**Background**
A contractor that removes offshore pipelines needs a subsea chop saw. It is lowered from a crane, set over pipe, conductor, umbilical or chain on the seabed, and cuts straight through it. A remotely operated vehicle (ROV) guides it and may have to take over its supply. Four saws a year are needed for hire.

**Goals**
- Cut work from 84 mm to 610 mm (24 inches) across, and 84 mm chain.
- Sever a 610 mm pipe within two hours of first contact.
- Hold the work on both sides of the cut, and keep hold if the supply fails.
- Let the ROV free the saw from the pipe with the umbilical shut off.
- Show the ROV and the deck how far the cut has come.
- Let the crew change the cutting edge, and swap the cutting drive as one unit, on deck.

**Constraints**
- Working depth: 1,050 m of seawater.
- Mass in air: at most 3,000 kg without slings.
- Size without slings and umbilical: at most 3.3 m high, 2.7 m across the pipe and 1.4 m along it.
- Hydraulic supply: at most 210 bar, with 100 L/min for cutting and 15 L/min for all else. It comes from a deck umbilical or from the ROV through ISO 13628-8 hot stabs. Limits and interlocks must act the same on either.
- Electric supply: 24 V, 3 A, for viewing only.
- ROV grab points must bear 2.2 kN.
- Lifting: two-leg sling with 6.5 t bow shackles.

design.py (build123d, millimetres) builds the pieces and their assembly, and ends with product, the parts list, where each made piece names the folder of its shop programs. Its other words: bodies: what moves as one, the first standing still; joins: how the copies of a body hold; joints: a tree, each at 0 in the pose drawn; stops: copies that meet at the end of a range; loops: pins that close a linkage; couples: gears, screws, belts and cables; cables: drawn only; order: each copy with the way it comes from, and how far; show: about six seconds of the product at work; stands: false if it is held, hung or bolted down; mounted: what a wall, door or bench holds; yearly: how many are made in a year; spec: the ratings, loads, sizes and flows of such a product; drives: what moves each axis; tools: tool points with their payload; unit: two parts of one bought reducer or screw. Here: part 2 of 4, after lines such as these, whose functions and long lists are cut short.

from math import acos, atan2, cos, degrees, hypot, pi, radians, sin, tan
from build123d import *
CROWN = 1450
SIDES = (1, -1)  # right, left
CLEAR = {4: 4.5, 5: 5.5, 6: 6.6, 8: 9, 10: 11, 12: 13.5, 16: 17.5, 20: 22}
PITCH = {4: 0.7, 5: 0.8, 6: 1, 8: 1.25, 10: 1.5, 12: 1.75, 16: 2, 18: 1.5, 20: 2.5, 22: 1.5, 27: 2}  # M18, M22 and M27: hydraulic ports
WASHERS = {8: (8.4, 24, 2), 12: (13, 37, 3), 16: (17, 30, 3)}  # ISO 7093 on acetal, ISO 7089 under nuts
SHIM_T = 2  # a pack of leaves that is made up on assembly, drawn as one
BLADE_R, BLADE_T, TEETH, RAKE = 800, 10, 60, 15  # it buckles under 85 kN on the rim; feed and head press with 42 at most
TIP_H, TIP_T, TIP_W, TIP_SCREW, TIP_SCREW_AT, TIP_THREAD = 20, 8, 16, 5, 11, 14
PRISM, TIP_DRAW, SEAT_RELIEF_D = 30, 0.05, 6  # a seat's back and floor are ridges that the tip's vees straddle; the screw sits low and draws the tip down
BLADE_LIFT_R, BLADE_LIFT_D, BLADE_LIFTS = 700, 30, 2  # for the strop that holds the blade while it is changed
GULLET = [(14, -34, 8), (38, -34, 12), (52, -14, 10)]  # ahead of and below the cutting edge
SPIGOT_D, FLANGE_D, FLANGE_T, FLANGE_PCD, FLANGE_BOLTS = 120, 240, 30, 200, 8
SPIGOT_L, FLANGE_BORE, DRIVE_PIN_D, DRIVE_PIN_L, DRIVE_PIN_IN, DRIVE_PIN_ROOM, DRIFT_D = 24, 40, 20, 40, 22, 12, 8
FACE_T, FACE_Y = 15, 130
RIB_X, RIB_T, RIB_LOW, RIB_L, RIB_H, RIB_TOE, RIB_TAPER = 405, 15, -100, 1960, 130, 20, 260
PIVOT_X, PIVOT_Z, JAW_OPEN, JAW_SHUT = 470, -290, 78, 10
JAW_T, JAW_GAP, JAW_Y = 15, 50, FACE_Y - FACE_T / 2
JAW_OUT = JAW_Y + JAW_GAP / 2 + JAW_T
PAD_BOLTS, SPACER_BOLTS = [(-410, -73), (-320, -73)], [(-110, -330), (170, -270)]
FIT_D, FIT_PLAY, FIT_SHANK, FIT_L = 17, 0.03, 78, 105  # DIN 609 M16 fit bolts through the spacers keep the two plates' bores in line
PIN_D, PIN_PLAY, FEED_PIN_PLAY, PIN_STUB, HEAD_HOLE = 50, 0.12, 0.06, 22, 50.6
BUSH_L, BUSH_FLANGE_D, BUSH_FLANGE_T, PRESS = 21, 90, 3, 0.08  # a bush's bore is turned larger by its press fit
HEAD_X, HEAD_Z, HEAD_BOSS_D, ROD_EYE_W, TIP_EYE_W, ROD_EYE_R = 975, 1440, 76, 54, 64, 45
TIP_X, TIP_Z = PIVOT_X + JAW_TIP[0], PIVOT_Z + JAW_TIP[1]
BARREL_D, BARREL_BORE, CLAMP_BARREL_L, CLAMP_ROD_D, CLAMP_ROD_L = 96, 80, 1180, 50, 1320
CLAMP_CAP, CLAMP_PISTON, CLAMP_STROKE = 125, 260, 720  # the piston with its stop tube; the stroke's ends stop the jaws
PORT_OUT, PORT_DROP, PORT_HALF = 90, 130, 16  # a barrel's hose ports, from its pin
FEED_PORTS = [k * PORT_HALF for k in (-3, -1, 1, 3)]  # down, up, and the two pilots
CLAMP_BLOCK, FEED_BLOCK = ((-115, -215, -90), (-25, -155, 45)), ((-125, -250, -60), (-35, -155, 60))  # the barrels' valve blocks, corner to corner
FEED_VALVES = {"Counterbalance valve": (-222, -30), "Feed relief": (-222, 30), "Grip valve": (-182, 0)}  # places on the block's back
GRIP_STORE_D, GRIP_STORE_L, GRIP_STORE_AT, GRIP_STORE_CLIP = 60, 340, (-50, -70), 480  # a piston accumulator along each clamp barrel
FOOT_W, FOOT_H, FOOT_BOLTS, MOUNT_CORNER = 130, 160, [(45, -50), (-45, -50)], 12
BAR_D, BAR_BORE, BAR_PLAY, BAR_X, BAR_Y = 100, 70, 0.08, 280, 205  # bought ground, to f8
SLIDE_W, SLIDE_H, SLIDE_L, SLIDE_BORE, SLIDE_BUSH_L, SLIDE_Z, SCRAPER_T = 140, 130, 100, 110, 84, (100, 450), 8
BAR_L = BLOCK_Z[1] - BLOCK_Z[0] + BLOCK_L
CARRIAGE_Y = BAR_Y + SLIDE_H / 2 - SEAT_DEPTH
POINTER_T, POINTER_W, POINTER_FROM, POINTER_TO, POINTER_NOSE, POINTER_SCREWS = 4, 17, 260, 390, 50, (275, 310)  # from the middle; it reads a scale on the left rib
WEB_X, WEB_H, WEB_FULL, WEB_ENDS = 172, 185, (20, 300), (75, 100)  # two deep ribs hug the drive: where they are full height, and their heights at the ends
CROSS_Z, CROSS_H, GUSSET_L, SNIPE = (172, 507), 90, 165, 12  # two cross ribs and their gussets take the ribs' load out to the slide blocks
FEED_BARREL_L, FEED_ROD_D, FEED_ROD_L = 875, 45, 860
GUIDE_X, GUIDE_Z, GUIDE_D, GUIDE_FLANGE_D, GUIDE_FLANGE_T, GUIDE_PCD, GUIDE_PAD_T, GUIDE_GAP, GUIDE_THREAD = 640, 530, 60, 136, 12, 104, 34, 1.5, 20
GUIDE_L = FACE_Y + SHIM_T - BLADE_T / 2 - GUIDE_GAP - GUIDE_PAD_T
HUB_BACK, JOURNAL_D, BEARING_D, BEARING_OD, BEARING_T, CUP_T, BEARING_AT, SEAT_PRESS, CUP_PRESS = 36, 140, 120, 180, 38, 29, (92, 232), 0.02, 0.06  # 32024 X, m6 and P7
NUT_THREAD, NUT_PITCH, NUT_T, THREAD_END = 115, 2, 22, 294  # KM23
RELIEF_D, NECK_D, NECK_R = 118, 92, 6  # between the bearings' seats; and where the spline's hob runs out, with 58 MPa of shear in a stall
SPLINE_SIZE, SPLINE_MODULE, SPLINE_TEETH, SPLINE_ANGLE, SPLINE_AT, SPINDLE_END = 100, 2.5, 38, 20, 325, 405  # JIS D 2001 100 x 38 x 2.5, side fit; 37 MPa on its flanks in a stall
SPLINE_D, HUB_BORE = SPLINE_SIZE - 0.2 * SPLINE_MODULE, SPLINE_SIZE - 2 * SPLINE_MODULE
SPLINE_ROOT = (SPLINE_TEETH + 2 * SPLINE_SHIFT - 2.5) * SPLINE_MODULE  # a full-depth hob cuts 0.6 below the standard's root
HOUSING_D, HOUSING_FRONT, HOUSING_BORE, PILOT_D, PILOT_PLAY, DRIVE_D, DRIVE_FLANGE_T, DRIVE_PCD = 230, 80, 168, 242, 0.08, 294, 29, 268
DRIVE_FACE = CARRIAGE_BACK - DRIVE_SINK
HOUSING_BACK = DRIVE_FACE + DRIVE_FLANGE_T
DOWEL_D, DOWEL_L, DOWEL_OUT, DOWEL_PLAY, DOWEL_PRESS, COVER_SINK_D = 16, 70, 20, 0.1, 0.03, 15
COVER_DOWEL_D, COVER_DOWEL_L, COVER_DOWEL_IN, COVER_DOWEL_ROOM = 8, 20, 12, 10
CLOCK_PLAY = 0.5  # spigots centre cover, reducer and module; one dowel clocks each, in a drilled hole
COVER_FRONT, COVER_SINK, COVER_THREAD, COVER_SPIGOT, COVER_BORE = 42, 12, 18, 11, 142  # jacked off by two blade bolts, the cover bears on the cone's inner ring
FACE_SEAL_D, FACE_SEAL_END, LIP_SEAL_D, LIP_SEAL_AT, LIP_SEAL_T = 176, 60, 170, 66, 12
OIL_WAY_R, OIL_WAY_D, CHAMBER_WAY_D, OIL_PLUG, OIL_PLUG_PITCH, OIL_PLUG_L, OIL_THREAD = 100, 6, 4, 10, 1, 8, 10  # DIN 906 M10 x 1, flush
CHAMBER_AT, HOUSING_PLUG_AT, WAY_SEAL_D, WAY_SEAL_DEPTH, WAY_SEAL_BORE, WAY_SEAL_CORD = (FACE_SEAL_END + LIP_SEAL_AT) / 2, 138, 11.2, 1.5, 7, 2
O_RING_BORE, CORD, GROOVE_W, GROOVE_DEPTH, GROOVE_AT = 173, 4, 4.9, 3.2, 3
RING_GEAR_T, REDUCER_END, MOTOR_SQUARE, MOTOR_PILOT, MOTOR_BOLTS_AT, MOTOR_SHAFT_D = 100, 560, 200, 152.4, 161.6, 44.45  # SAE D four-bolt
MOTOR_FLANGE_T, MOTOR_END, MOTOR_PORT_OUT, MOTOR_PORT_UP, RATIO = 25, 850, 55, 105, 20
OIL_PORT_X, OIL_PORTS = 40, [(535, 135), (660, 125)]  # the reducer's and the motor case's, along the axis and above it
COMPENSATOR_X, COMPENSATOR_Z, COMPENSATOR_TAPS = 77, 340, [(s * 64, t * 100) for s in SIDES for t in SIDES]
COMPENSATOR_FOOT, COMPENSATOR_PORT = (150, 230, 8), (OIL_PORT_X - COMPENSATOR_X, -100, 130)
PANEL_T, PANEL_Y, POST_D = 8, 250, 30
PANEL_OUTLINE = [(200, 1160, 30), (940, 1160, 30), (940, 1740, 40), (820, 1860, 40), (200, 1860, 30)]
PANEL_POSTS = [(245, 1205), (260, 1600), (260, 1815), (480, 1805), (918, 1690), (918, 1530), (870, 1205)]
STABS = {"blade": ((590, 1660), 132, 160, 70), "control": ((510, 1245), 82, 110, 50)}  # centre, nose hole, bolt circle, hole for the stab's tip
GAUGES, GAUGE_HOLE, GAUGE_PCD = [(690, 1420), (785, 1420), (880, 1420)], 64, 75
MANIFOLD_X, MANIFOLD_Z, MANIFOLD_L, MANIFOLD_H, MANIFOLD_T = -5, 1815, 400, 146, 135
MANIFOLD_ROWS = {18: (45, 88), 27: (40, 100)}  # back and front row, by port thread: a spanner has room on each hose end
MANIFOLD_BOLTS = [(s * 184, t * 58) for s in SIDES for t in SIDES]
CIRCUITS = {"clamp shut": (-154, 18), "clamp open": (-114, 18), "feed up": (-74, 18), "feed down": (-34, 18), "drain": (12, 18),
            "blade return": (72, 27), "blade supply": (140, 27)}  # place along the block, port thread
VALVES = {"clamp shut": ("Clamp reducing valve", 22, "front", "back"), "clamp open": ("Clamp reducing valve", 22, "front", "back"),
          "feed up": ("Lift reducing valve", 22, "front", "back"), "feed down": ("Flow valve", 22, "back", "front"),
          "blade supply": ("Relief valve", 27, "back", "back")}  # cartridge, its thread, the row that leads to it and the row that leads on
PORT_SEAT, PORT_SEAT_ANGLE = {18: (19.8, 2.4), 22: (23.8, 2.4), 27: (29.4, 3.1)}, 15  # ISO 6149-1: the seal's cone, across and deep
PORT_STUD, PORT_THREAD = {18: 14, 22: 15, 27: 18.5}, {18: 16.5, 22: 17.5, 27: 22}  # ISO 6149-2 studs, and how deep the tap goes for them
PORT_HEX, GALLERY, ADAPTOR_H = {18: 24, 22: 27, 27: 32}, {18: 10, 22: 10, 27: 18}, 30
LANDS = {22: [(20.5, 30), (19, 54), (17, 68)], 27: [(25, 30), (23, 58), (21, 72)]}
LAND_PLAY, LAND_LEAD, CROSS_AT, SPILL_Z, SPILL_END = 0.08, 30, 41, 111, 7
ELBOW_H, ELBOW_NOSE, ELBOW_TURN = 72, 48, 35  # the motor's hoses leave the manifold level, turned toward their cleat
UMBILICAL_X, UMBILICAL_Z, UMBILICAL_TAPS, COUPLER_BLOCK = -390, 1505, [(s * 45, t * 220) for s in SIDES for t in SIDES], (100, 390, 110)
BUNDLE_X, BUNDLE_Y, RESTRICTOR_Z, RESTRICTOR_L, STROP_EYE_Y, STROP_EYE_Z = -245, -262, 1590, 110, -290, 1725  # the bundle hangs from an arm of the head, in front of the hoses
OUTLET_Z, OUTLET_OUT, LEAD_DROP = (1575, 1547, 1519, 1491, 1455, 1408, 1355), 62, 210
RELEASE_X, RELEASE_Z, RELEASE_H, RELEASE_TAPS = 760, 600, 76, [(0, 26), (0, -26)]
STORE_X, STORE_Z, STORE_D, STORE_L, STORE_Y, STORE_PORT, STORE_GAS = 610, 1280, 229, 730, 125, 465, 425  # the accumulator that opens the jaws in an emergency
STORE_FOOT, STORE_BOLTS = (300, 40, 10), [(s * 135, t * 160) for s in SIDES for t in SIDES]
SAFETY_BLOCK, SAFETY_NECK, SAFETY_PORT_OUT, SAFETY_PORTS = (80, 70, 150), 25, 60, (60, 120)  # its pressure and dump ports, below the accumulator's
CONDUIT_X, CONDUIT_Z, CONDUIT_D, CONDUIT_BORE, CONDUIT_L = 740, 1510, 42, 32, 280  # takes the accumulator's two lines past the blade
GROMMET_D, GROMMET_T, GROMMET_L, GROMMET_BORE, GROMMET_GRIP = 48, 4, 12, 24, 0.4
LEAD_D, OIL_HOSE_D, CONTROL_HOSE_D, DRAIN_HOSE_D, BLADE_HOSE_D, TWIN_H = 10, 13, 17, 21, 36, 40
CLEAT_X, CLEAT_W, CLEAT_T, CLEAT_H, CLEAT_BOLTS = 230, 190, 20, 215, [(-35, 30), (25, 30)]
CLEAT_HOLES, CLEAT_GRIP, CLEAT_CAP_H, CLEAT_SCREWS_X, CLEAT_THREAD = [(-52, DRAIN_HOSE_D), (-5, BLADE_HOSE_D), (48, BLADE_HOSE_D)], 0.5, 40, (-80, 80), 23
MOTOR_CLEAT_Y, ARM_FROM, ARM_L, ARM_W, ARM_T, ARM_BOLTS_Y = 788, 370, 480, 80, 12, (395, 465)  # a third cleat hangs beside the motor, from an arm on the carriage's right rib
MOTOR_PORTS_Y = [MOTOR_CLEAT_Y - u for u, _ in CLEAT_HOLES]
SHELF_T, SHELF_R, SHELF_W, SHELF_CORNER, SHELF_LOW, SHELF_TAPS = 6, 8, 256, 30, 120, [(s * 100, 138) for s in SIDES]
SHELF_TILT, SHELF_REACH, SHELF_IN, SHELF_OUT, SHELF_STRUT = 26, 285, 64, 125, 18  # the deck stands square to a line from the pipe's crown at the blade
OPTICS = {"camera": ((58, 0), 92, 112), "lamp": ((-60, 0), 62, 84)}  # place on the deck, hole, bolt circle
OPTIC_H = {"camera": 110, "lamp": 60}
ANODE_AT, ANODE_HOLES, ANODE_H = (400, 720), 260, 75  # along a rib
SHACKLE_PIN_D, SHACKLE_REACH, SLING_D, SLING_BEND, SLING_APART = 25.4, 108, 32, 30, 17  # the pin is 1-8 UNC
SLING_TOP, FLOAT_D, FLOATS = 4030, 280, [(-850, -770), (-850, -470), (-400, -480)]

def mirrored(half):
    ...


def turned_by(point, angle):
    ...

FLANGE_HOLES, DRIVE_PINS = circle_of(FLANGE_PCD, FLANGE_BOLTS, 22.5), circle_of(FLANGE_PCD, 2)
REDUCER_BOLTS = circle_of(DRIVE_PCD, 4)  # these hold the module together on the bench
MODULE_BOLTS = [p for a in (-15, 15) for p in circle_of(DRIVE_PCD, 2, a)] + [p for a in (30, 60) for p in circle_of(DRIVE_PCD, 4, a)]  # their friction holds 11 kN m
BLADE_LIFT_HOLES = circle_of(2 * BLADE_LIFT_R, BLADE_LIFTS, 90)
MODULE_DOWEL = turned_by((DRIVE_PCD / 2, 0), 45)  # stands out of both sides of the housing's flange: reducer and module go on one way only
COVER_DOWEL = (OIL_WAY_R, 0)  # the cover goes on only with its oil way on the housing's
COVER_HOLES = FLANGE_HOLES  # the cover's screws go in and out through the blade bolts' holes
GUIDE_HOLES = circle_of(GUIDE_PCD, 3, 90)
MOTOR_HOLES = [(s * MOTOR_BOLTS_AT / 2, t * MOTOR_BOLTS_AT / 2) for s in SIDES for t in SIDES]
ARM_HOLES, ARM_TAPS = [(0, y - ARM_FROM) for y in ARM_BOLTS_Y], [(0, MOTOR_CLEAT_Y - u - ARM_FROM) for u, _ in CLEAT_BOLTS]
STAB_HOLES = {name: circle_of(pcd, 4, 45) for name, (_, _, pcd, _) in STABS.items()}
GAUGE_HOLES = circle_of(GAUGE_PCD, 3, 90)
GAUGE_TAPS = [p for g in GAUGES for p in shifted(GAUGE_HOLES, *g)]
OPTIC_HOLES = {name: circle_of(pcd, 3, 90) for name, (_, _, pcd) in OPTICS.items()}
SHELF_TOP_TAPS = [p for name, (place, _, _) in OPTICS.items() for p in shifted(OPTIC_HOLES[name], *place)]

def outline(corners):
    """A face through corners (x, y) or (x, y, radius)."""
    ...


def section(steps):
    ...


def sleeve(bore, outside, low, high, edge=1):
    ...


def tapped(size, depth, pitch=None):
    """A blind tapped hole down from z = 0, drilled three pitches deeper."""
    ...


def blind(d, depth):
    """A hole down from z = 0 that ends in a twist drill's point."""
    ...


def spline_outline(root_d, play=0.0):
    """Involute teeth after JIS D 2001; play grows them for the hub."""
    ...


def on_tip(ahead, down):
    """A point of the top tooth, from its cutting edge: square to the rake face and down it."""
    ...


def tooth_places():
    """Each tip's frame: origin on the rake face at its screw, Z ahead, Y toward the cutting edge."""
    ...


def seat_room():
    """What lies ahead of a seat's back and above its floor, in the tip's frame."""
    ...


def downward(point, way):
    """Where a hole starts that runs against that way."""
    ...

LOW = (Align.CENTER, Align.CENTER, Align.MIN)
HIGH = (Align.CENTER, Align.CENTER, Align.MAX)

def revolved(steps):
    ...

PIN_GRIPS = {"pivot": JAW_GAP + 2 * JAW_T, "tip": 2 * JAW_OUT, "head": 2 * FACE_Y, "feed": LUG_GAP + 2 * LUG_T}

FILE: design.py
def make_cross_rib():
    """Its corners are sniped, like a gusset's, to clear the long ribs' welds."""
    half = WEB_X - RIB_T / 2
    with BuildPart() as rib:
        extrude(outline(mirrored([(half - SNIPE, 0, 0), (half, SNIPE, 0), (half, CROSS_H, 0)])), amount=RIB_T)
    return rib.part


def make_carriage_gusset():
    with BuildPart() as gusset:
        extrude(outline([(SNIPE, 0), (GUSSET_L, 0), (GUSSET_L, RIB_TOE, 5), (RIB_TOE, CROSS_H, 5), (0, CROSS_H), (0, SNIPE)]), amount=RIB_T)
    return gusset.part


def make_cleat_arm():
    with BuildPart() as arm:
        with BuildSketch():
            RectangleRounded(ARM_W, ARM_L, MOUNT_CORNER, align=(Align.CENTER, Align.MIN))
        extrude(amount=ARM_T)
        for places, d in ((ARM_HOLES, CLEAR[12]), (ARM_TAPS, 12)):
            with Locations(places):
                Hole(d / 2)
    return arm.part


def make_pointer():
    """Lies flat on the carriage's top edge and reaches over the rear scale."""
    half = POINTER_W / 2
    with BuildPart() as pointer:
        with BuildSketch():
            add(outline([(POINTER_FROM, -half, 4), (POINTER_TO - POINTER_NOSE, -half, 4), (POINTER_TO, half - POINTER_T, 1), (POINTER_TO, half, 1), (POINTER_FROM, half, 4)]))
            with Locations([(x, 0) for x in POINTER_SCREWS]):
                Circle(CLEAR[8] / 2, mode=Mode.SUBTRACT)
        extrude(amount=POINTER_T)
    return pointer.part


GUIDE_POST = [(CLEAR[12], -GUIDE_L), (GUIDE_D, -GUIDE_L, 1), (GUIDE_D, 0), (GUIDE_FLANGE_D, 0), (GUIDE_FLANGE_D, GUIDE_FLANGE_T, 1), (CLEAR[12], GUIDE_FLANGE_T)]
GUIDE_PAD = [(0, -GUIDE_PAD_T), (GUIDE_D, -GUIDE_PAD_T, 4), (GUIDE_D, 0, 0.5), (0, 0)]


def make_guide_post():
    with BuildPart() as post:
        revolve(section(GUIDE_POST), Axis.Z)
        with Locations(GUIDE_HOLES):
            Hole(CLEAR[10] / 2)
    return post.part


def make_guide_shim():
    """Sets the pad's gap to the blade."""
    with BuildPart() as shim:
        Cylinder(GUIDE_FLANGE_D / 2, SHIM_T, align=LOW)
        Hole((GUIDE_D + 1) / 2)
        with Locations(GUIDE_HOLES):
            Hole(CLEAR[10] / 2)
    return shim.part


def make_guide_pad():
    with BuildPart() as pad:
        revolve(section(GUIDE_PAD), Axis.Z)
        add(tapped(12, GUIDE_THREAD), mode=Mode.SUBTRACT)
    return pad.part


# ---------------------------------------------------------------- spindle unit

SEAT_D, CUP_SEAT_D = BEARING_D + SEAT_PRESS, BEARING_OD - CUP_PRESS
NUT_AT, RELIEF = BEARING_AT[1] + BEARING_T, (BEARING_AT[0] + BEARING_T + 2, BEARING_AT[1] - 2)
SPINDLE = [(0, -SPIGOT_L), (SPIGOT_D - PILOT_PLAY, -SPIGOT_L, 2), (SPIGOT_D - PILOT_PLAY, BLADE_T / 2), (FLANGE_D, BLADE_T / 2, 1), (FLANGE_D, HUB_BACK, 1),
           (JOURNAL_D, HUB_BACK), (JOURNAL_D, BEARING_AT[0], 1.5), (SEAT_D, BEARING_AT[0]), (SEAT_D, RELIEF[0]), (RELIEF_D, RELIEF[0]), (RELIEF_D, RELIEF[1]), (SEAT_D, RELIEF[1]),
           (SEAT_D, NUT_AT - 2, 1), (NUT_THREAD - 3, NUT_AT - 2), (NUT_THREAD - 3, NUT_AT + 4), (NUT_THREAD, NUT_AT + 4), (NUT_THREAD, THREAD_END, 1.5),
           (NECK_D + 2 * NECK_R, THREAD_END), (NECK_D + 2 * NECK_R, THREAD_END + NECK_R), (SPLINE_D, THREAD_END + NECK_R), (SPLINE_D, SPINDLE_END, 2), (0, SPINDLE_END)]
NECK = [(NECK_D / 2, THREAD_END, NECK_R), (NECK_D / 2, SPLINE_AT, NECK_R), (NUT_THREAD, SPLINE_AT), (NUT_THREAD, THREAD_END)]
HOUSING = [(CUP_SEAT_D, HOUSING_FRONT, 1), (HOUSING_D, HOUSING_FRONT, 1), (HOUSING_D, CARRIAGE_Y), (PILOT_D - PILOT_PLAY, CARRIAGE_Y, 2), (PILOT_D - PILOT_PLAY, DRIVE_FACE),
           (DRIVE_D, DRIVE_FACE, 1), (DRIVE_D, HOUSING_BACK, 1), (CUP_SEAT_D, HOUSING_BACK, 1), (CUP_SEAT_D, BEARING_AT[1]), (HOUSING_BORE, BEARING_AT[1]),
           (HOUSING_BORE, BEARING_AT[0] + BEARING_T), (CUP_SEAT_D, BEARING_AT[0] + BEARING_T)]
COVER_PILOT, GROOVE_D, GROOVE_Z, COVER_END = CUP_SEAT_D - PILOT_PLAY, BEARING_OD - 2 * GROOVE_DEPTH, HOUSING_FRONT + GROOVE_AT, HOUSING_FRONT + COVER_SPIGOT
SEAL_COVER = [(FACE_SEAL_D, COVER_FRONT, 1), (HOUSING_D, COVER_FRONT, 1), (HOUSING_D, HOUSING_FRONT, 1), (COVER_PILOT, HOUSING_FRONT), (COVER_PILOT, GROOVE_Z), (GROOVE_D, GROOVE_Z),
              (GROOVE_D, GROOVE_Z + GROOVE_W), (COVER_PILOT, GROOVE_Z + GROOVE_W), (COVER_PILOT, COVER_END, 1), (COVER_BORE, COVER_END), (COVER_BORE, LIP_SEAL_AT + LIP_SEAL_T),
              (LIP_SEAL_D, LIP_SEAL_AT + LIP_SEAL_T), (LIP_SEAL_D, FACE_SEAL_END, 1), (FACE_SEAL_D, FACE_SEAL_END)]
BLADE_FLANGE = [(SPIGOT_D, 0, 1), (FLANGE_D, 0, 1), (FLANGE_D, FLANGE_T, 2), (FLANGE_BORE, FLANGE_T, 1), (FLANGE_BORE, SPIGOT_L - 2), (SPIGOT_D, SPIGOT_L - 2)]


def make_spindle():
    with BuildPart() as spindle:
        revolve(section(SPINDLE), Axis.Z)
        revolve(Plane.XZ * outline(NECK), Axis.Z, mode=Mode.SUBTRACT)
        with BuildSketch(Plane.XY.offset(SPLINE_AT - NECK_R)):
            Circle(SPLINE_D)
            add(spline_outline(SPLINE_ROOT), mode=Mode.SUBTRACT)
        extrude(amount=SPINDLE_END - SPLINE_AT + NECK_R, mode=Mode.SUBTRACT)
        with Locations(FLANGE_HOLES):
            Hole(20 / 2)
        with Locations([Location((x, y, BLADE_T / 2), (180, 0, 0)) for x, y in DRIVE_PINS]):
            add(blind(DRIVE_PIN_D - DOWEL_PRESS, DRIVE_PIN_IN), mode=Mode.SUBTRACT)
            Hole(DRIFT_D / 2)
    return spindle.part


def oil_plugs(along):
    """A bleed plug on top and a drain plug below."""
    return [downward((0, s * HOUSING_D / 2, along), (0, s, 0)) for s in SIDES]


def make_housing():
    """A drilling along its top leads the compensated oil on to the seals' chamber."""
    with BuildPart() as housing:
        revolve(section(HOUSING), Axis.Z)
        with Locations(REDUCER_BOLTS):
            Hole(12 / 2)
        with Locations(MODULE_BOLTS):
            Hole(CLEAR[12] / 2)
        with Locations(MODULE_DOWEL):
            Hole((DOWEL_D - DOWEL_PRESS) / 2)
        with Locations(downward((*COVER_DOWEL, HOUSING_FRONT), (0, 0, -1))):
            add(blind(COVER_DOWEL_D - DOWEL_PRESS, COVER_DOWEL_IN), mode=Mode.SUBTRACT)
        with Locations([Location((x, y, HOUSING_FRONT), (180, 0, 0)) for x, y in COVER_HOLES]):
            add(tapped(8, COVER_THREAD), mode=Mode.SUBTRACT)
        with Locations(oil_plugs(HOUSING_PLUG_AT)):
            add(tapped(OIL_PLUG, OIL_THREAD, OIL_PLUG_PITCH), mode=Mode.SUBTRACT)
            Hole(OIL_WAY_D / 2, HOUSING_D / 2)
        with Locations(downward((0, OIL_WAY_R, HOUSING_FRONT), (0, 0, -1))):
            add(blind(OIL_WAY_D, HOUSING_PLUG_AT - HOUSING_FRONT + 1), mode=Mode.SUBTRACT)
    return housing.part


def make_seal_cover():
    """The chamber between the seals is fed from above: the face seal runs in oil at 0.5 bar over the sea, and the lip bears no pressure.
    Water that gets in sinks to the drain plug, and the lip keeps it from the bearings."""
    with BuildPart() as cover:
        revolve(section(SEAL_COVER), Axis.Z)
        with Locations([Location((x, y, COVER_FRONT), (180, 0, 0)) for x, y in COVER_HOLES]):
            CounterBoreHole(CLEAR[8] / 2, COVER_SINK_D / 2, COVER_SINK)
        with Locations(oil_plugs(CHAMBER_AT)):
            add(tapped(OIL_PLUG, OIL_THREAD, OIL_PLUG_PITCH), mode=Mode.SUBTRACT)
            Hole(CHAMBER_WAY_D / 2, HOUSING_D / 2)
        with Locations((0, OIL_WAY_R, HOUSING_FRONT)):
            add(blind(OIL_WAY_D, HOUSING_FRONT - CHAMBER_AT + 1), mode=Mode.SUBTRACT)
            Hole(WAY_SEAL_D / 2, WAY_SEAL_DEPTH)
        with Locations((*COVER_DOWEL, HOUSING_FRONT)):
            add(blind(COVER_DOWEL_D + CLOCK_PLAY, COVER_DOWEL_ROOM), mode=Mode.SUBTRACT)
    return cover.part


def make_blade_flange():
    with BuildPart() as flange:
        revolve(section(BLADE_FLANGE), Axis.Z)
        with Locations(FLANGE_HOLES):
            Hole(CLEAR[20] / 2)
        with Locations([Location((x, y, 0), (180, 0, 0)) for x, y in DRIVE_PINS]):
            add(blind(CLEAR[20], DRIVE_PIN_ROOM), mode=Mode.SUBTRACT)  # shuts the drive pins in
    return flange.part


SEAT_RELIEFS = [turned_by(on_tip(-TIP_T - SEAT_RELIEF_D / 4, TIP_H + SEAT_RELIEF_D / 4), k * 360 / TEETH) for k in range(TEETH)]  # where the grinding wheel runs out


def blade_outline(stock=0.0):
    """stock is left on each seat's floor and back."""
    seat = [(*on_tip(ahead, down), 0) for ahead, down in ((2, TIP_H - stock), (stock - TIP_T, TIP_H - stock), (stock - TIP_T, 2))]
    tooth = [(x, BLADE_R + y, r) for x, y, r in reversed(GULLET)] + seat
    return outline([(*turned_by(p, k * 360 / TEETH), p[2]) for k in range(TEETH) for p in tooth])


def make_blade():
    """Faces, bore and seats are ground."""
    room = seat_room()
    with BuildPart() as blade:
        with BuildSketch():
            add(blade_outline())
            Circle(SPIGOT_D / 2, mode=Mode.SUBTRACT)
            with Locations(FLANGE_HOLES):
                Circle(CLEAR[20] / 2, mode=Mode.SUBTRACT)
            with Locations(DRIVE_PINS):
                Circle((DRIVE_PIN_D + DOWEL_PLAY) / 2, mode=Mode.SUBTRACT)
            with Locations(BLADE_LIFT_HOLES):
                Circle(BLADE_LIFT_D / 2, mode=Mode.SUBTRACT)
        extrude(amount=BLADE_T / 2, both=True)
        with Locations(tooth_places()):
            add(room, mode=Mode.SUBTRACT)
        with Locations(SEAT_RELIEFS):
            Hole(SEAT_RELIEF_D / 2)
        with Locations([place * Pos(0, 0, -TIP_T) for place in tooth_places()]):
            add(tapped(TIP_SCREW, TIP_THREAD), mode=Mode.SUBTRACT)
    return blade.part


# ---------------------------------------------------------------- panel and hydraulics

def make_rov_panel():
    with BuildPart() as panel:
        with BuildSketch():
            add(outline(PANEL_OUTLINE))
            for name, (centre, nose, _, _) in STABS.items():
                with Locations(centre):
                    Circle(nose / 2, mode=Mode.SUBTRACT)
                    with Locations(STAB_HOLES[name]):
                        Circle(CLEAR[8] / 2, mode=Mode.SUBTRACT)
            with Locations(GAUGES):
                Circle(GAUGE_HOLE / 2, mode=Mode.SUBTRACT)
            with Locations(PANEL_POSTS):
                Circle(CLEAR[12] / 2, mode=Mode.SUBTRACT)
        extrude(amount=PANEL_T)
        with Locations(GAUGE_TAPS):
            Hole(4 / 2)
    return panel.part


PANEL_POST = [(CLEAR[12], 0), (POST_D, 0, 1), (POST_D, PANEL_Y - FACE_Y, 1), (CLEAR[12], PANEL_Y - FACE_Y)]


def make_panel_post():
    return revolved(PANEL_POST)


def manifold_ports():
    """(circuit, where, thread, point, outward way, bores as (diameter, depth)). Oil comes in below, from the umbilical at the back or from
    a hot stab at the front, and leaves on top. A valve's nose opens into the back row, and its side into the front row."""
    ports, half, end, (nose, side) = [], MANIFOLD_H / 2, MANIFOLD_L / 2, MANIFOLD_ROWS[18]

    def drilled(circuit, where, size, point, way, depth, cavity=False):
        mouth = LANDS[size] if cavity else [(size - PITCH[size], PORT_THREAD[size] + 3 * PITCH[size])]
        ports.append((circuit, where, size, point, way, mouth + [(GALLERY[size] + way[2], depth)]))  # those from the front are a size up, and take the others in

    for name, (x, size) in CIRCUITS.items():
        _, cavity, inlet, outlet = VALVES.get(name, (None,) * 4)
        across = MANIFOLD_T - MANIFOLD_ROWS[size][0]
        for row, z in zip(("back", "front"), MANIFOLD_ROWS[size]):
            for face, s, reaches in (("top", 1, outlet), ("bottom", -1, inlet)):
                drilled(name, f"{face} {row}", size, (x, s * half, z), (0, s, 0), half + 1 if reaches in (None, row) else half + 1 - CROSS_AT)
        for where, y in (("upper cross", CROSS_AT), ("lower cross", -CROSS_AT)) if cavity or name == "drain" else (("cross", 0),):
            drilled(name, where, size, (x, y, MANIFOLD_T), (0, 0, 1), across)
        if cavity:
            drilled(name, "valve", cavity, (x, 0, MANIFOLD_T), (0, 0, 1), across, cavity=True)
    drilled("clamp shut", "end", 18, (-end, 0, nose), (-1, 0, 0), end + CIRCUITS["clamp shut"][0])  # pilots the grip valve
    drilled("drain", "end", 18, (-end, 0, SPILL_Z), (-1, 0, 0), end + CIRCUITS["feed up"][0] - SPILL_END)  # takes what the three reducing valves spill
    drilled("blade return", "end", 27, (end, 0, side), (1, 0, 0), end - CIRCUITS["blade return"][0])  # takes what the relief valve spills
    return ports


def sealing(bore):
    return any(bore in lands[1:] for lands in LANDS.values())


def port_section(size, bores):
    """The seal's cone, the thread, and the bores; a land that seals has a lead-in."""
    mouth, deep = PORT_SEAT[size]
    throat = mouth - 2 * deep * tan(radians(PORT_SEAT_ANGLE))
    points = [(0, 0), (mouth, 0), (throat, -deep), (size, -deep - (throat - size) / 2), (size, -PORT_THREAD[size]), (bores[0][0], -PORT_THREAD[size])]
    for (d, depth), below in zip(bores, bores[1:] + [(0, 0)]):
        points += [(d, -depth), (below[0], -depth - (d - below[0]) / 2 * tan(radians(90 - LAND_LEAD if sealing(below) else 20)))]
    return points


def make_manifold():
    with BuildPart() as manifold:
        Box(MANIFOLD_L, MANIFOLD_H, MANIFOLD_T, align=LOW)
        for _, _, size, point, way, bores in manifold_ports():
            revolve(Plane(point, z_dir=way).location * section(port_section(size, bores)), Axis(point, way), mode=Mode.SUBTRACT)
        with Locations(MANIFOLD_BOLTS):
            Hole(CLEAR[12] / 2)
    return manifold.part


def make_hose_cleat():
    """Split through the hoses, so that one is changed with its end fittings on."""
    with BuildPart() as cleat:
        with BuildSketch():
            add(outline(mirrored([(CLEAT_W / 2, 0, 25), (CLEAT_W / 2, CLEAT_H, 0)])))
            for x, d in CLEAT_HOLES:
                with Locations((x, CLEAT_H)):
                    Circle((d - CLEAT_GRIP) / 2, mode=Mode.SUBTRACT)
            with Locations(CLEAT_BOLTS):
                Circle(CLEAR[12] / 2, mode=Mode.SUBTRACT)
        extrude(amount=CLEAT_T)
        with Locations([Plane((x, CLEAT_H, CLEAT_T / 2), z_dir=(0, 1, 0)).location for x in CLEAT_SCREWS_X]):
            add(tapped(8, CLEAT_THREAD), mode=Mode.SUBTRACT)
    return cleat.part


def make_cleat_cap():
    with BuildPart() as cap:
        with BuildSketch():
            add(outline(mirrored([(CLEAT_W / 2, 0, 0), (CLEAT_W / 2, CLEAT_CAP_H, 8)])))
            for x, d in CLEAT_HOLES:
                with Locations((x, 0)):
                    Circle((d - CLEAT_GRIP) / 2, mode=Mode.SUBTRACT)
        extrude(amount=CLEAT_T)
        with Locations([Plane((x, CLEAT_CAP_H, CLEAT_T / 2), z_dir=(0, 1, 0)).location for x in CLEAT_SCREWS_X]):
            Hole(CLEAR[8] / 2)
    return cap.part


def on_deck(out, up=0):
    """A point of the shelf's section, from the optics' axes and the deck's top."""
    y, z = turned_by((out, SHELF_REACH + up), -SHELF_TILT)
    return y - FACE_Y, z


DECK = Pos(0, *on_deck(0)) * Rot(-SHELF_TILT, 0, 0)
SHELF_BENDS = (180 - SHELF_TILT - SHELF_STRUT, 90 - SHELF_STRUT)  # deck to strut, and strut to foot
SHELF_KNEE = on_deck(SHELF_OUT)[1] - (on_deck(SHELF_OUT)[0] - SHELF_T) * tan(radians(SHELF_STRUT))


def make_camera_shelf():
    """Y runs out from the face and Z up from the pipe's crown. A foot, a strut, and a deck that leans back in through the arch:
    camera and lamp aim at the start of the cut, and look down the blade's face behind the inner saddle."""
    nose, knee = (SHELF_T * tan(radians(a / 2)) for a in SHELF_BENDS)
    profile = [on_deck(-SHELF_IN), (*on_deck(SHELF_OUT), SHELF_R + SHELF_T), (SHELF_T, SHELF_KNEE, SHELF_R), (SHELF_T, SHELF_LOW), (0, SHELF_LOW),
               (0, SHELF_KNEE + knee, SHELF_R + SHELF_T), (*on_deck(SHELF_OUT - nose, -SHELF_T), SHELF_R), on_deck(-SHELF_IN, -SHELF_T)]
    with BuildPart() as shelf:
        extrude(Plane.YZ * outline(profile), amount=SHELF_W / 2, both=True)
        fillet(shelf.edges().filter_by(Axis(DECK)), SHELF_CORNER)
        with Locations(DECK):
            for place, hole, _ in OPTICS.values():
                with Locations(place):
                    Hole(hole / 2, SHELF_T + 1)
            with Locations(SHELF_TOP_TAPS):
                Hole(6 / 2, SHELF_T + 1)
        with Locations(Plane.XZ):
            with Locations(SHELF_TAPS):
                Hole(CLEAR[12] / 2)
    return shelf.part


# ---------------------------------------------------------------- bought units, drawn to their outer sizes

def stub(point, way, d, length):
    """A hose port that ends at the point."""
    return Plane(Vector(*point) - Vector(*way) * length, z_dir=way).location * Solid.make_cylinder(d / 2, length)


CHECK_AT = downward((-PORT_OUT, (CLAMP_BLOCK[0][1] + CLAMP_BLOCK[1][1]) / 2, CLAMP_BLOCK[1][2]), (0, 0, 1))
GRIP_STORE_PORT = downward((GRIP_STORE_AT[0], CLAMP_BLOCK[0][1], GRIP_STORE_AT[1]), (0, -1, 0))
STORE_PORT_AT = downward((0, -STORE_PORT, STORE_Y), (0, -1, 0))
FEED_VALVE_AT = {name: downward((FEED_BLOCK[0][0], y, z), (-1, 0, 0)) for name, (y, z) in FEED_VALVES.items()}

def cylinder_barrel(length, cap, gland, rod_d, block, ports, cavities, store=None):
    """Hangs from its pin along -Y. Its valves sit in a block on the cap, with a steel line down to the gland: no hose lies between them and the piston."""
    low, high = Vector(*block[0]), Vector(*block[1])
    with BuildPart() as barrel:
        Cylinder(ROD_EYE_R, ROD_EYE_W)
        Box(60, 70, ROD_EYE_W, align=(Align.CENTER, Align.MAX, Align.CENTER))
        with Locations((low + high) / 2):
            Box(*(high - low))
        for z in ports:
            add(stub((-PORT_OUT, -PORT_DROP, z), (0, 1, 0), 18, 30))
        add(stub((-40, -length + 40, 36), (0, -1, 0), 14, length - 35 + low.Y))
        with Locations(Plane.XZ):
            with Locations((0, 0, 63)):
                Cylinder(BARREL_D / 2, length - 63, align=LOW)
            if store:
                with Locations((*GRIP_STORE_AT, GRIP_STORE_CLIP)):
                    Cylinder(GRIP_STORE_D / 2 + 10, 20)
                    Cylinder(GRIP_STORE_D / 2 + 0.2, 20, mode=Mode.SUBTRACT)
            with Locations((0, 0, cap)):
                Cylinder(BARREL_BORE / 2, length - cap - gland, align=LOW, mode=Mode.SUBTRACT)
                Cylinder(rod_d / 2 + 0.05, length, align=LOW, mode=Mode.SUBTRACT)
        with Locations(cavities):
            add(Solid.revolve(section(port_section(22, LANDS[22])), 360, Axis.Z), mode=Mode.SUBTRACT)
        if store:
            with Locations(store):
                add(Solid.revolve(section(port_section(18, [(18 - PITCH[18], 20)])), 360, Axis.Z), mode=Mode.SUBTRACT)
        Hole(PIN_D / 2)
    return barrel.part


def cylinder_rod(length, rod_d, piston, eye_w):
    with BuildPart() as rod:
        Cylinder(ROD_EYE_R, eye_w)
        add(stub((0, length, 0), (0, 1, 0), rod_d, length))
        add(stub((0, length, 0), (0, 1, 0), BARREL_BORE - 0.1, piston))
        Hole(PIN_D / 2)
    return rod.part


def make_clamp_barrel():
    return cylinder_barrel(CLAMP_BARREL_L, CLAMP_CAP, CLAMP_BARREL_L - CLAMP_CAP - CLAMP_PISTON - CLAMP_STROKE, CLAMP_ROD_D,
                           CLAMP_BLOCK, (PORT_HALF, -PORT_HALF), [CHECK_AT], GRIP_STORE_PORT)


def make_clamp_rod():
    return cylinder_rod(CLAMP_ROD_L, CLAMP_ROD_D, CLAMP_PISTON, TIP_EYE_W)


def make_feed_barrel():
    return cylinder_barrel(FEED_BARREL_L, 75, 50, FEED_ROD_D, FEED_BLOCK, FEED_PORTS, list(FEED_VALVE_AT.values()))


def make_feed_rod():
    return cylinder_rod(FEED_ROD_L, FEED_ROD_D, 40, ROD_EYE_W)


def make_grip_accumulator():
    with BuildPart() as unit:
        add(port_fitting(18, 18, ADAPTOR_H, 0))
        revolve(section([(0, 14), (GRIP_STORE_D, 14, 3), (GRIP_STORE_D, GRIP_STORE_L, 3), (16, GRIP_STORE_L), (16, GRIP_STORE_L + 20), (0, GRIP_STORE_L + 20)]), Axis.Z)
    return unit.part


def make_release_accumulator():
    """Stands along Y in two clamp brackets, oil port down, so that the bladder drives all the oil out."""
    with BuildPart() as unit:
        with Locations(Plane.XZ.shift_origin((0, 0, STORE_Y))):
            Cylinder(STORE_D / 2, STORE_L)
        fillet(unit.edges().filter_by(GeomType.CIRCLE), 100)
        for s, out, d in zip(SIDES, (STORE_GAS, STORE_PORT), (32, 76)):
            add(stub((0, s * out, STORE_Y), (0, s, 0), d, out - STORE_L / 2 + 10))
        for y in {y for _, y in STORE_BOLTS}:
            with Locations((0, y)):
                Box(*STORE_FOOT, align=LOW)
                Box(160, STORE_FOOT[1], STORE_Y / 2, align=LOW)
            add(stub((0, y + STORE_FOOT[1] / 2, STORE_Y), (0, 1, 0), STORE_D + 6, STORE_FOOT[1]))
        with Locations(STORE_BOLTS):
            Hole(CLEAR[12] / 2)
        with Locations(STORE_PORT_AT):
            add(Solid.revolve(section(port_section(27, [(27 - PITCH[27], 28)])), 360, Axis.Z), mode=Mode.SUBTRACT)
    return unit.part


def make_safety_block():
    """Hangs along Z from its swivel stud. Gauge and dump paddle face away from the frame; the shut-off spindle is at the side, and the relief valve below."""
    width, depth, height = SAFETY_BLOCK
    dial, paddle = SAFETY_NECK + 37, SAFETY_NECK + height - 35
    with BuildPart() as block:
        add(port_fitting(27, 27, ADAPTOR_H, 0))
        with Locations((0, 0, SAFETY_NECK)):
            Box(*SAFETY_BLOCK, align=LOW)
        for z in SAFETY_PORTS:
            add(stub((SAFETY_PORT_OUT, 0, z), (1, 0, 0), 12, 25))
        add(stub((-width / 2 - 25, 0, SAFETY_PORTS[0]), (-1, 0, 0), 22, 30))
        add(stub((0, 0, SAFETY_NECK + height + 35), (0, 0, 1), 24, 40))
        add(stub((0, -depth / 2 - 30, dial), (0, -1, 0), 66, 32))
        add(stub((0, -depth / 2 - 31, dial), (0, -1, 0), 58, 3), mode=Mode.SUBTRACT)
        add(stub((0, -depth / 2 - 40, paddle), (0, -1, 0), 20, 45))
        with Locations((0, -depth / 2 - 35, paddle)):
            Box(120, 60, 12, align=(Align.CENTER, Align.MAX, Align.CENTER))
    return block.part


def make_grommet():
    """Split, so that it goes round hoses that have their ends on; drawn closed"""
    plug = CONDUIT_BORE + GROMMET_GRIP
    return revolved([(GROMMET_BORE, -GROMMET_L, 1.5), (plug, -GROMMET_L, 1), (plug, 0), (GROMMET_D, 0), (GROMMET_D, GROMMET_T, 1.5), (GROMMET_BORE, GROMMET_T, 2)])


def make_bearing_cone():
    return revolved([(BEARING_D, 0, 1.5), (148, 0), (148, 4), (172, 7), (158, BEARING_T - 3), (134, BEARING_T - 3), (134, BEARING_T), (BEARING_D, BEARING_T, 1.5)])


def make_bearing_cup():
    return revolved([(171.1, BEARING_T - CUP_T), (BEARING_OD, BEARING_T - CUP_T, 1), (BEARING_OD, BEARING_T, 1.5), (156.6, BEARING_T)])


def make_locknut():
    with BuildPart() as nut:
        revolve(section([(NUT_THREAD, 0), (137, 0), (150, 4), (150, NUT_T, 1), (NUT_THREAD, NUT_T)]), Axis.Z)
        with PolarLocations(75, 4):
            Box(10, 12, 3 * NUT_T, mode=Mode.SUBTRACT)
    return nut.part


def make_face_seal_seat():
    return revolved(sleeve(JOURNAL_D + 6, FACE_SEAL_D + PRESS, 48, FACE_SEAL_END, 0.5))


def make_face_seal_ring():
    return revolved(sleeve(JOURNAL_D - PRESS, FACE_SEAL_D - 4, HUB_BACK, 48, 0.5))


def make_lip_seal():
    end = LIP_SEAL_AT + LIP_SEAL_T
    return revolved([(JOURNAL_D + 4, LIP_SEAL_AT), (LIP_SEAL_D, LIP_SEAL_AT), (LIP_SEAL_D, end), (LIP_SEAL_D - 6, end), (LIP_SEAL_D - 6, LIP_SEAL_AT + 3),
                     (JOURNAL_D + 8, LIP_SEAL_AT + 3), (JOURNAL_D + 6, end - 2), (JOURNAL_D, end - 2), (JOURNAL_D, end - 4)])


def make_o_ring(bore=O_RING_BORE, cord=CORD):
    with BuildPart() as ring:
        Torus((bore + cord) / 2, cord / 2)
    return ring.part


def make_oil_plug():
    with BuildPart() as plug:
        revolve(section([(0, -OIL_PLUG_L), (OIL_PLUG, -OIL_PLUG_L, 0.6), (OIL_PLUG, 0), (0, 0)]), Axis.Z)
        with BuildSketch():
            RegularPolygon(2.5, 6, major_radius=False)
        extrude(amount=-4, mode=Mode.SUBTRACT)
    return plug.part


def make_guide_bar():
    """Open at both ends, so that it floods."""
    return revolved(sleeve(BAR_BORE, BAR_D - BAR_PLAY, 0, BAR_L))


def make_scraper():
    return revolved([(BAR_D + 3, 0), (SLIDE_BORE, 0, 0.5), (SLIDE_BORE, SCRAPER_T), (BAR_D, SCRAPER_T), (BAR_D, SCRAPER_T - 2)])


def make_reducer_case():
    ring, groove, pilot = HOUSING_BACK + RING_GEAR_T, HOUSING_BACK - GROOVE_AT, HOUSING_BACK - 14
    with BuildPart() as case:
        with Locations((0, 0, REDUCER_END)):
            Box(MOTOR_SQUARE, MOTOR_SQUARE, 40, align=HIGH)
        fillet(case.edges().filter_by(Axis.Z), 20)
        revolve(section([(0, pilot), (COVER_PILOT, pilot, 1), (COVER_PILOT, groove - GROOVE_W), (GROOVE_D, groove - GROOVE_W), (GROOVE_D, groove), (COVER_PILOT, groove),
                         (COVER_PILOT, HOUSING_BACK), (DRIVE_D, HOUSING_BACK, 1), (DRIVE_D, ring, 2), (230, ring), (230, REDUCER_END - 40, 8), (0, REDUCER_END - 40)]), Axis.Z)
        add(stub((OIL_PORT_X, *OIL_PORTS[0][::-1]), (0, 1, 0), 18, 40))
        for s in SIDES:
            add(stub((0, s * 125, ring + 30), (0, s, 0), 24, 20))  # its fill and drain plugs
        revolve(section(sleeve(O_RING_BORE + CORD - GROOVE_W, O_RING_BORE + CORD + GROOVE_W, REDUCER_END - GROOVE_DEPTH, REDUCER_END + 1, 0.2)), Axis.Z, mode=Mode.SUBTRACT)  # seals the motor's flange
        revolve(section([(0, pilot), (SPLINE_SIZE + 6, pilot), (SPLINE_SIZE + 6, SPLINE_AT - 3.2), (140.2, SPLINE_AT - 3.2), (140.2, 430.2), (70.2, 430.2), (70.2, REDUCER_END - 20), (60, REDUCER_END - 20),
                         (60, REDUCER_END - 15), (MOTOR_PILOT + 0.1, REDUCER_END - 15),
                         (MOTOR_PILOT + 0.1, REDUCER_END), (0, REDUCER_END)]), Axis.Z, mode=Mode.SUBTRACT)
        with Locations(REDUCER_BOLTS + MODULE_BOLTS):
            Hole(CLEAR[12] / 2)
        with Locations(downward((*MODULE_DOWEL, HOUSING_BACK), (0, 0, -1))):
            add(blind(DOWEL_D + CLOCK_PLAY, DOWEL_OUT + 4), mode=Mode.SUBTRACT)
        with Locations([(x, y, REDUCER_END) for x, y in MOTOR_HOLES]):
            Hole(20 / 2, 30)
    return case.part


def make_reducer_output():
    with BuildPart() as hub:
        revolve(section([(0, SPLINE_AT - 3), (140, SPLINE_AT - 3, 1), (140, 430, 1), (0, 430)]), Axis.Z)
        extrude(Plane.XY.offset(SPLINE_AT - 3) * spline_outline(HUB_BORE, 0.1), amount=SPINDLE_END - SPLINE_AT + 6, mode=Mode.SUBTRACT)
    return hub.part


def make_reducer_input():
    with BuildPart() as sun:
        revolve(section([(0, 430.2), (70, 430.2), (70, REDUCER_END - 20.2), (MOTOR_SHAFT_D + 0.03, REDUCER_END - 20.2, 1), (MOTOR_SHAFT_D + 0.03, 480), (0, 480)]), Axis.Z)
        with Locations((0, MOTOR_SHAFT_D / 2, 480)):
            Box(11.15, 10.4, 70, align=LOW, mode=Mode.SUBTRACT)
    return sun.part


def make_motor_case():
    with BuildPart() as case:
        with Locations((0, 0, REDUCER_END)):
            Box(MOTOR_SQUARE, MOTOR_SQUARE, MOTOR_FLANGE_T, align=LOW)
        fillet(case.edges().filter_by(Axis.Z), 20)
        revolve(section([(0, REDUCER_END - 13), (MOTOR_PILOT, REDUCER_END - 13, 1), (MOTOR_PILOT, REDUCER_END + 30), (170, REDUCER_END + 50), (184, 700), (184, MOTOR_END, 10), (0, MOTOR_END)]), Axis.Z)
        with Locations((0, MOTOR_PORT_UP - 14, MOTOR_END + 8)):
            Box(70, 68, 145, align=HIGH)
        for y, (_, d) in zip(MOTOR_PORTS_Y, CLEAT_HOLES):
            add(stub((-MOTOR_PORT_OUT, MOTOR_PORT_UP, y), (-1, 0, 0), d, 35))
        add(stub((-OIL_PORT_X, *OIL_PORTS[1][::-1]), (0, 1, 0), 18, 55))  # its second drain port, for the compensator
        revolve(section([(0, 500), (MOTOR_SHAFT_D + 0.1, 500), (MOTOR_SHAFT_D + 0.1, 620), (120.2, 620), (120.2, 740.5), (0, 740.5)]), Axis.Z, mode=Mode.SUBTRACT)
        with Locations([(x, y, REDUCER_END) for x, y in MOTOR_HOLES]):
            Hole(CLEAR[20] / 2)
    return case.part


def make_motor_shaft():
    with BuildPart() as shaft:
        revolve(section([(0, 485), (MOTOR_SHAFT_D, 485, 1.5), (MOTOR_SHAFT_D, 620.5), (120, 620.5), (120, 740), (0, 740)]), Axis.Z)
        with Locations((0, MOTOR_SHAFT_D / 2, 490)):
            Box(11.1, 10, 50, align=LOW)
    return shaft.part


def make_tip():
    """Set at a negative rake, so that its top and flanks clear the cut; vees in its back and foot key it to the blade."""
    lip, room = BLADE_T / 2 * tan(radians(PRISM)), seat_room()
    with BuildPart() as tip:
        for width, z in ((TIP_W, 0), (TIP_W - 1, -TIP_T - lip)):
            with BuildSketch(Pos(0, TIP_SCREW_AT, z)):
                Rectangle(width, TIP_H + lip, align=(Align.CENTER, Align.MAX))
                chamfer(vertices().group_by(Axis.Y)[-1], 1)
        loft()
        add(room, mode=Mode.INTERSECT)
        with Locations((0, TIP_DRAW)):
            CounterSinkHole(CLEAR[TIP_SCREW] / 2, 11.2 / 2, counter_sink_angle=90)
    return tip.part


def make_compensator():
    x, y, z = COMPENSATOR_PORT
    with BuildPart() as unit:
        Box(*COMPENSATOR_FOOT, align=LOW)
        with Locations((0, 0, 60)):
            Cylinder(53, COMPENSATOR_FOOT[1] - 4, rotation=(90, 0, 0))
        with Locations((0, y)):
            Box(110, 30, z - 15, align=LOW)
        add(stub((x, y, z), (0, 0, 1), 18, 20))
        with Locations(COMPENSATOR_TAPS):
            Hole(CLEAR[8] / 2)
    return unit.part


BLADE_STAB_PORTS = {"blade supply": (-55, 1433), "blade return": (5, 1390), "drain": (52, 1345)}  # place along the port block, and how low the hose hangs
CONTROL_STAB_PORTS = {"clamp shut": -10, "clamp open": 15, "feed up": 40, "feed down": 65}
STAB_PORT_DEPTH, STAB_PORT_OUT, STAB_PORT_TURN = -52, 105, 30  # the blade's ports point down and toward the manifold


def receptacle(name, bore):
    """ISO 13628-8 receptacle; its flange lies behind the panel, and its funnel comes through."""
    _, nose, pcd, _ = STABS[name]
    with BuildPart() as unit:
        revolve(section([(bore, -115), (nose - 20, -115, 3), (nose - 20, -12), (pcd + 20, -12), (pcd + 20, 0), (nose - 2, 0), (nose - 2, 35, 2), (nose - 14, 35), (bore, 0)]), Axis.Z)
        if name == "blade":
            with Locations(Rot(0, 0, -STAB_PORT_TURN)):
                with Locations((0, -60, STAB_PORT_DEPTH)):
                    Box(150, 40, 50)
                for circuit, (x, _) in BLADE_STAB_PORTS.items():
                    add(stub((x, -STAB_PORT_OUT, STAB_PORT_DEPTH), (0, -1, 0), CIRCUITS[circuit][1], 30))
        else:
            with Locations((-38, 27, STAB_PORT_DEPTH)):
                Box(30, 105, 40)
            for y in CONTROL_STAB_PORTS.values():
                add(stub((-80, y, STAB_PORT_DEPTH), (-1, 0, 0), 16, 30))
        with Locations(STAB_HOLES[name]):
            Hole(8 / 2, 12.5)
    return unit.part


def make_blade_receptacle():
    return receptacle("blade", 60)


def make_control_receptacle():
    return receptacle("control", 35)


def make_gauge():
    with BuildPart() as gauge:
        revolve(section([(0, -30), (63, -30, 2), (63, 0), (86, 0), (86, 3), (66, 3), (66, 12, 1), (58, 12), (58, 10), (0, 10)]), Axis.Z)
        add(stub((0, 0, -50), (0, 0, -1), 13, 25))
        with Locations(GAUGE_HOLES):
            Hole(CLEAR[4] / 2)
    return gauge.part


def port_fitting(size, top, height, bore, cartridge=False):
    """An ISO 6149 stud with its hexagon; its seal lies under the shoulder. A cartridge goes on down, and seals in both lands of its cavity."""
    end = -PORT_STUD[size]
    nose = [(0, end)]
    if cartridge:
        (_, first), (upper, second), (lower, third) = LANDS[size]
        upper, lower = upper - LAND_PLAY, lower - LAND_PLAY
        nose = [(0, 1 - third), (lower, 1 - third, 1), (lower, -second), (lower - 3, -second), (lower - 3, -first - 8), (upper, -first - 8, 1), (upper, -first), (lower - 3, -first), (lower - 3, end)]
    with BuildPart() as fitting:
        with BuildSketch():
            RegularPolygon(PORT_HEX[size] / 2, 6, major_radius=False)
        extrude(amount=11)
        revolve(section(nose + [(size, end, 1), (size, 5), (top, 5), (top, height, 1.5), (0, height)]), Axis.Z)
        if bore:
            Hole(bore / 2)
    return fitting.part


def elbow_fitting(size, body, top, bore):
    """An adaptor under a swivel elbow, whose nose points along X."""
    with BuildPart() as elbow:
        add(port_fitting(size, top, ADAPTOR_H, 0))
        add(stub((0, 0, ELBOW_H + body / 2), (0, 0, 1), body, ELBOW_H + body / 2 - ADAPTOR_H + 10))
        chamfer(elbow.edges().sort_by(Axis.Z)[-1], 3)
        add(stub((ELBOW_NOSE, 0, ELBOW_H), (1, 0, 0), top, ELBOW_NOSE))
        if bore:
            add(stub((0, 0, ELBOW_H + bore / 2 + 1), (0, 0, 1), bore + 1, 2 * ELBOW_H), mode=Mode.SUBTRACT)
            add(stub((ELBOW_NOSE, 0, ELBOW_H), (1, 0, 0), bore, ELBOW_NOSE), mode=Mode.SUBTRACT)
    return elbow.part


def make_umbilical_head():
    """Its paddle draws the couplers apart, so that they seal: a cut umbilical then loses no oil from the stabs or the accumulator."""
    width, height, depth = COUPLER_BLOCK
    x, y, z = BUNDLE_X - UMBILICAL_X, RESTRICTOR_Z - UMBILICAL_Z, -BUNDLE_Y - FACE_Y
    with BuildPart() as head:
        Box(width + 20, height + 80, 10, align=LOW)
        Box(*COUPLER_BLOCK, align=LOW)
        with Locations((-width / 2, y, z)):
            Box(width / 2 + x + 56, height / 2 - y, 116, align=(Align.MIN, Align.MIN, Align.CENTER))
        revolve(Pos(x, y, z) * Rot(90, 0, 0) * section([(0, 0), (108, 0), (92, RESTRICTOR_L), (0, RESTRICTOR_L)]), Axis((x, 0, z), (0, 1, 0)))
        with Locations((x, STROP_EYE_Z - UMBILICAL_Z, -STROP_EYE_Y - FACE_Y)):
            Torus(30, 9)
        with Locations((0, -height / 6, depth)):
            Cylinder(14, 20, align=LOW)
            with Locations((0, 0, 15)):
                Box(12, 120, 45, align=LOW)
        for level, (_, size) in zip(OUTLET_Z, CIRCUITS.values()):
            add(stub((OUTLET_OUT, level - UMBILICAL_Z, MANIFOLD_ROWS[size][0]), (1, 0, 0), size, 35))
        for s in SIDES:
            add(stub((s * PORT_HALF, -LEAD_DROP, TWIN_H / 2), (0, -1, 0), 16, 35))
        with Locations(UMBILICAL_TAPS):
            Hole(CLEAR[12] / 2, 11)
    return head.part


def make_release_valve():
    with BuildPart() as valve:
        Box(64, 76, RELEASE_H, align=LOW)
        for s in SIDES:
            for layer in (0.5, 1.5):
                add(stub((s * PORT_HALF, 55, layer * TWIN_H), (0, 1, 0), 12, 20))
        with Locations((0, 0, RELEASE_H)):
            Cylinder(10, 25, align=LOW)
        with Locations((0, 0, RELEASE_H + 20)):
            Box(120, 12, 60, align=LOW)
        with Locations(RELEASE_TAPS):
            Hole(CLEAR[8] / 2)
    return valve.part


def optic(name):
    (_, hole, pcd), height = OPTICS[name], OPTIC_H[name]
    with BuildPart() as unit:
        revolve(section([(0, -22), (hole - 16, -22), (hole - 14, -26), (hole - 2, -26, 1), (hole - 2, 0), (pcd + 14, 0), (pcd + 14, 6), (hole - 2, 6), (hole - 2, height, 10), (18, height), (18, height + 20), (0, height + 20)]), Axis.Z)
        with Locations(OPTIC_HOLES[name]):
            Hole(CLEAR[6] / 2)
    return unit.part


def twin_clamp(d):
    """Sold as two halves, drawn as one"""
    with BuildPart() as clamp:
        Box(30, 66, TWIN_H, align=LOW)
        with Locations(Plane.YZ):
            with Locations([(s * PORT_HALF, TWIN_H / 2) for s in SIDES]):
                Hole(d / 2)
        Hole(CLEAR[8] / 2)
    return clamp.part


def make_anode():
    with BuildPart() as anode:
        with BuildSketch():
            RectangleRounded(ANODE_HOLES - 50, 80, 20)
        extrude(amount=45, taper=12)
        Box(ANODE_HOLES + 40, 30, 5, align=LOW)
        with GridLocations(ANODE_HOLES, 0, 2, 1):
            Hole(CLEAR[12] / 2)
    return anode.part


def make_shackle():
    """The pin lies along X and the bow points along Y."""
    with BuildPart() as bow:
        with BuildLine() as path:
            FilletPolyline((30, 20), (42, SHACKLE_REACH), (-42, SHACKLE_REACH), (-30, 20), radius=36)
        with BuildSketch(Plane((30, 20), z_dir=(12, SHACKLE_REACH - 20, 0))):
            Circle(11)
        sweep(path=path.line)
        with Locations((29.7, 0), (-29.7, 0)):
            Cylinder(26, 23.6, rotation=(0, 90, 0))
        add(stub((-50, 0, 0), (-1, 0, 0), SHACKLE_PIN_D, 50), mode=Mode.SUBTRACT)
        add(stub((50, 0, 0), (1, 0, 0), SHACKLE_PIN_D + 0.4, 50), mode=Mode.SUBTRACT)
    return bow.part


def make_shackle_pin():
    return revolved([(0, -85), (SHACKLE_PIN_D, -85, 2), (SHACKLE_PIN_D, 0), (34, 0), (34, 14, 3), (0, 14)])


def make_float():
    with BuildPart() as ball:
        Sphere(FLOAT_D / 2)
        with Locations(Plane.YZ):
            Hole(12)
    return ball.part


def make_bolt(kind, size, length):
    across, height = {"ISO4017": {6: (10, 4), 8: (13, 5.3), 10: (16, 6.4), 12: (18, 7.5), 16: (24, 10), 20: (30, 12.5)},
                      "ISO4762": {4: (7, 4), 6: (10, 6), 8: (13, 8), 12: (18, 12), 20: (30, 20)}, "ISO10642": {5: (11.2, 3.1)}}[kind][size]
    shank = [(0, -length), (size, -length, 0.1 * size if size < 6 else 0.6)]
    with BuildPart() as bolt:
        if kind == "ISO10642":
            revolve(section(shank + [(size, -height), (across, 0), (0, 0)]), Axis.Z)
        else:
            corners = across / cos(pi / 6) if kind == "ISO4017" else across
            revolve(section(shank + [(size, 0), (corners, 0), (corners, height, 0.1 * size), (0, height)]), Axis.Z)
        with BuildSketch(Plane.XY.offset(height * (kind != "ISO10642"))) as hexagon:
            RegularPolygon(across / 2 if kind == "ISO4017" else {4: 1.5, 5: 1.5, 6: 2.5, 8: 3, 12: 5, 20: 8.5}[size], 6, major_radius=False)
        if kind == "ISO4017":
            extrude(amount=-height - length, mode=Mode.INTERSECT)
        else:
            extrude(amount=-0.55 * height, mode=Mode.SUBTRACT)
    return bolt.part


def make_fit_bolt():
    with BuildPart() as bolt:
        add(make_bolt("ISO4017", 16, FIT_L))
        revolve(section([(0, -FIT_SHANK), (FIT_D, -FIT_SHANK, 0.5), (FIT_D, 0), (0, 0)]), Axis.Z)
    return bolt.part


def make_nut(size):
    across, height, top = {16: (24, 14.8, 19.6)}[size]
    with BuildPart() as nut:
        with BuildSketch():
            RegularPolygon(across / 2, 6, major_radius=False)
        extrude(amount=height)
        Cylinder(0.47 * across, top, align=LOW)
        Hole(size / 2)
    return nut.part


def make_washer(size):
    bore, outside, t = WASHERS[size]
    return revolved([(bore, 0), (outside, 0), (outside, t), (bore, t)])


def make_dowel(d, length):
    return revolved([(0, 0), (d, 0, d / 10), (d, length, d / 10), (0, length)])


# ---------------------------------------------------------------- places

FRONT, BACK, UP, DOWN, RIGHT, LEFT = (0, -1, 0), (0, 1, 0), (0, 0, 1), (0, 0, -1), (1, 0, 0), (-1, 0, 0)


def world(x, y, z):
    return [x, y, z + CROWN]


def at(x, y, z, z_dir=UP, x_dir=RIGHT):
    return Plane(world(x, y, z), x_dir=x_dir, z_dir=z_dir).location


def facing(x, y, z, way):
    """Z toward the front (way -1) or the back (way 1), Y up."""
    return at(x, y, z, (0, way, 0), (-way, 0, 0))


def on_front(points, lift=0):
    return [facing(x, -FACE_Y - lift, z, -1) for x, z in points]


def on_back(points, lift=0):
    return [facing(x, FACE_Y + lift, z, 1) for x, z in points]


def about(place, points, z=0):
    return [place * Pos(x, y, z) for x, y in points]


FLIP = Rot(0, 180, 0)
JAWS = [(s, way) for s in SIDES for way in (-1, 1)]  # right front, right back, left front, left back
JAW_AT = [facing(s * PIVOT_X, way * JAW_Y, PIVOT_Z, -s) for s, way in JAWS]
JAW_BOLT_AT, FIT_BOLT_AT = ([facing(s * (PIVOT_X + x), way * JAW_OUT, PIVOT_Z + z, way) for s, way in JAWS for x, z in holes] for holes in (PAD_BOLTS, SPACER_BOLTS))
JAW_NUT_AT = [bolt * Pos(0, 0, -PIN_GRIPS["pivot"]) * FLIP for bolt in JAW_BOLT_AT + FIT_BOLT_AT]
CLAMP_LEAN = degrees(atan2(TIP_X - HEAD_X, HEAD_Z - TIP_Z))
BARREL_AT = [facing(s * HEAD_X, 0, HEAD_Z, -s) * Rot(0, 0, CLAMP_LEAN) for s in SIDES]
PIVOT_PIN_AT = [facing(s * PIVOT_X, way * JAW_OUT, PIVOT_Z, way) for s, way in JAWS]
TIP_PIN_AT = [facing(s * TIP_X, -s * JAW_OUT, TIP_Z, -s) for s in SIDES]
HEAD_PIN_AT = [facing(s * HEAD_X, -s * FACE_Y, HEAD_Z, -s) for s in SIDES]
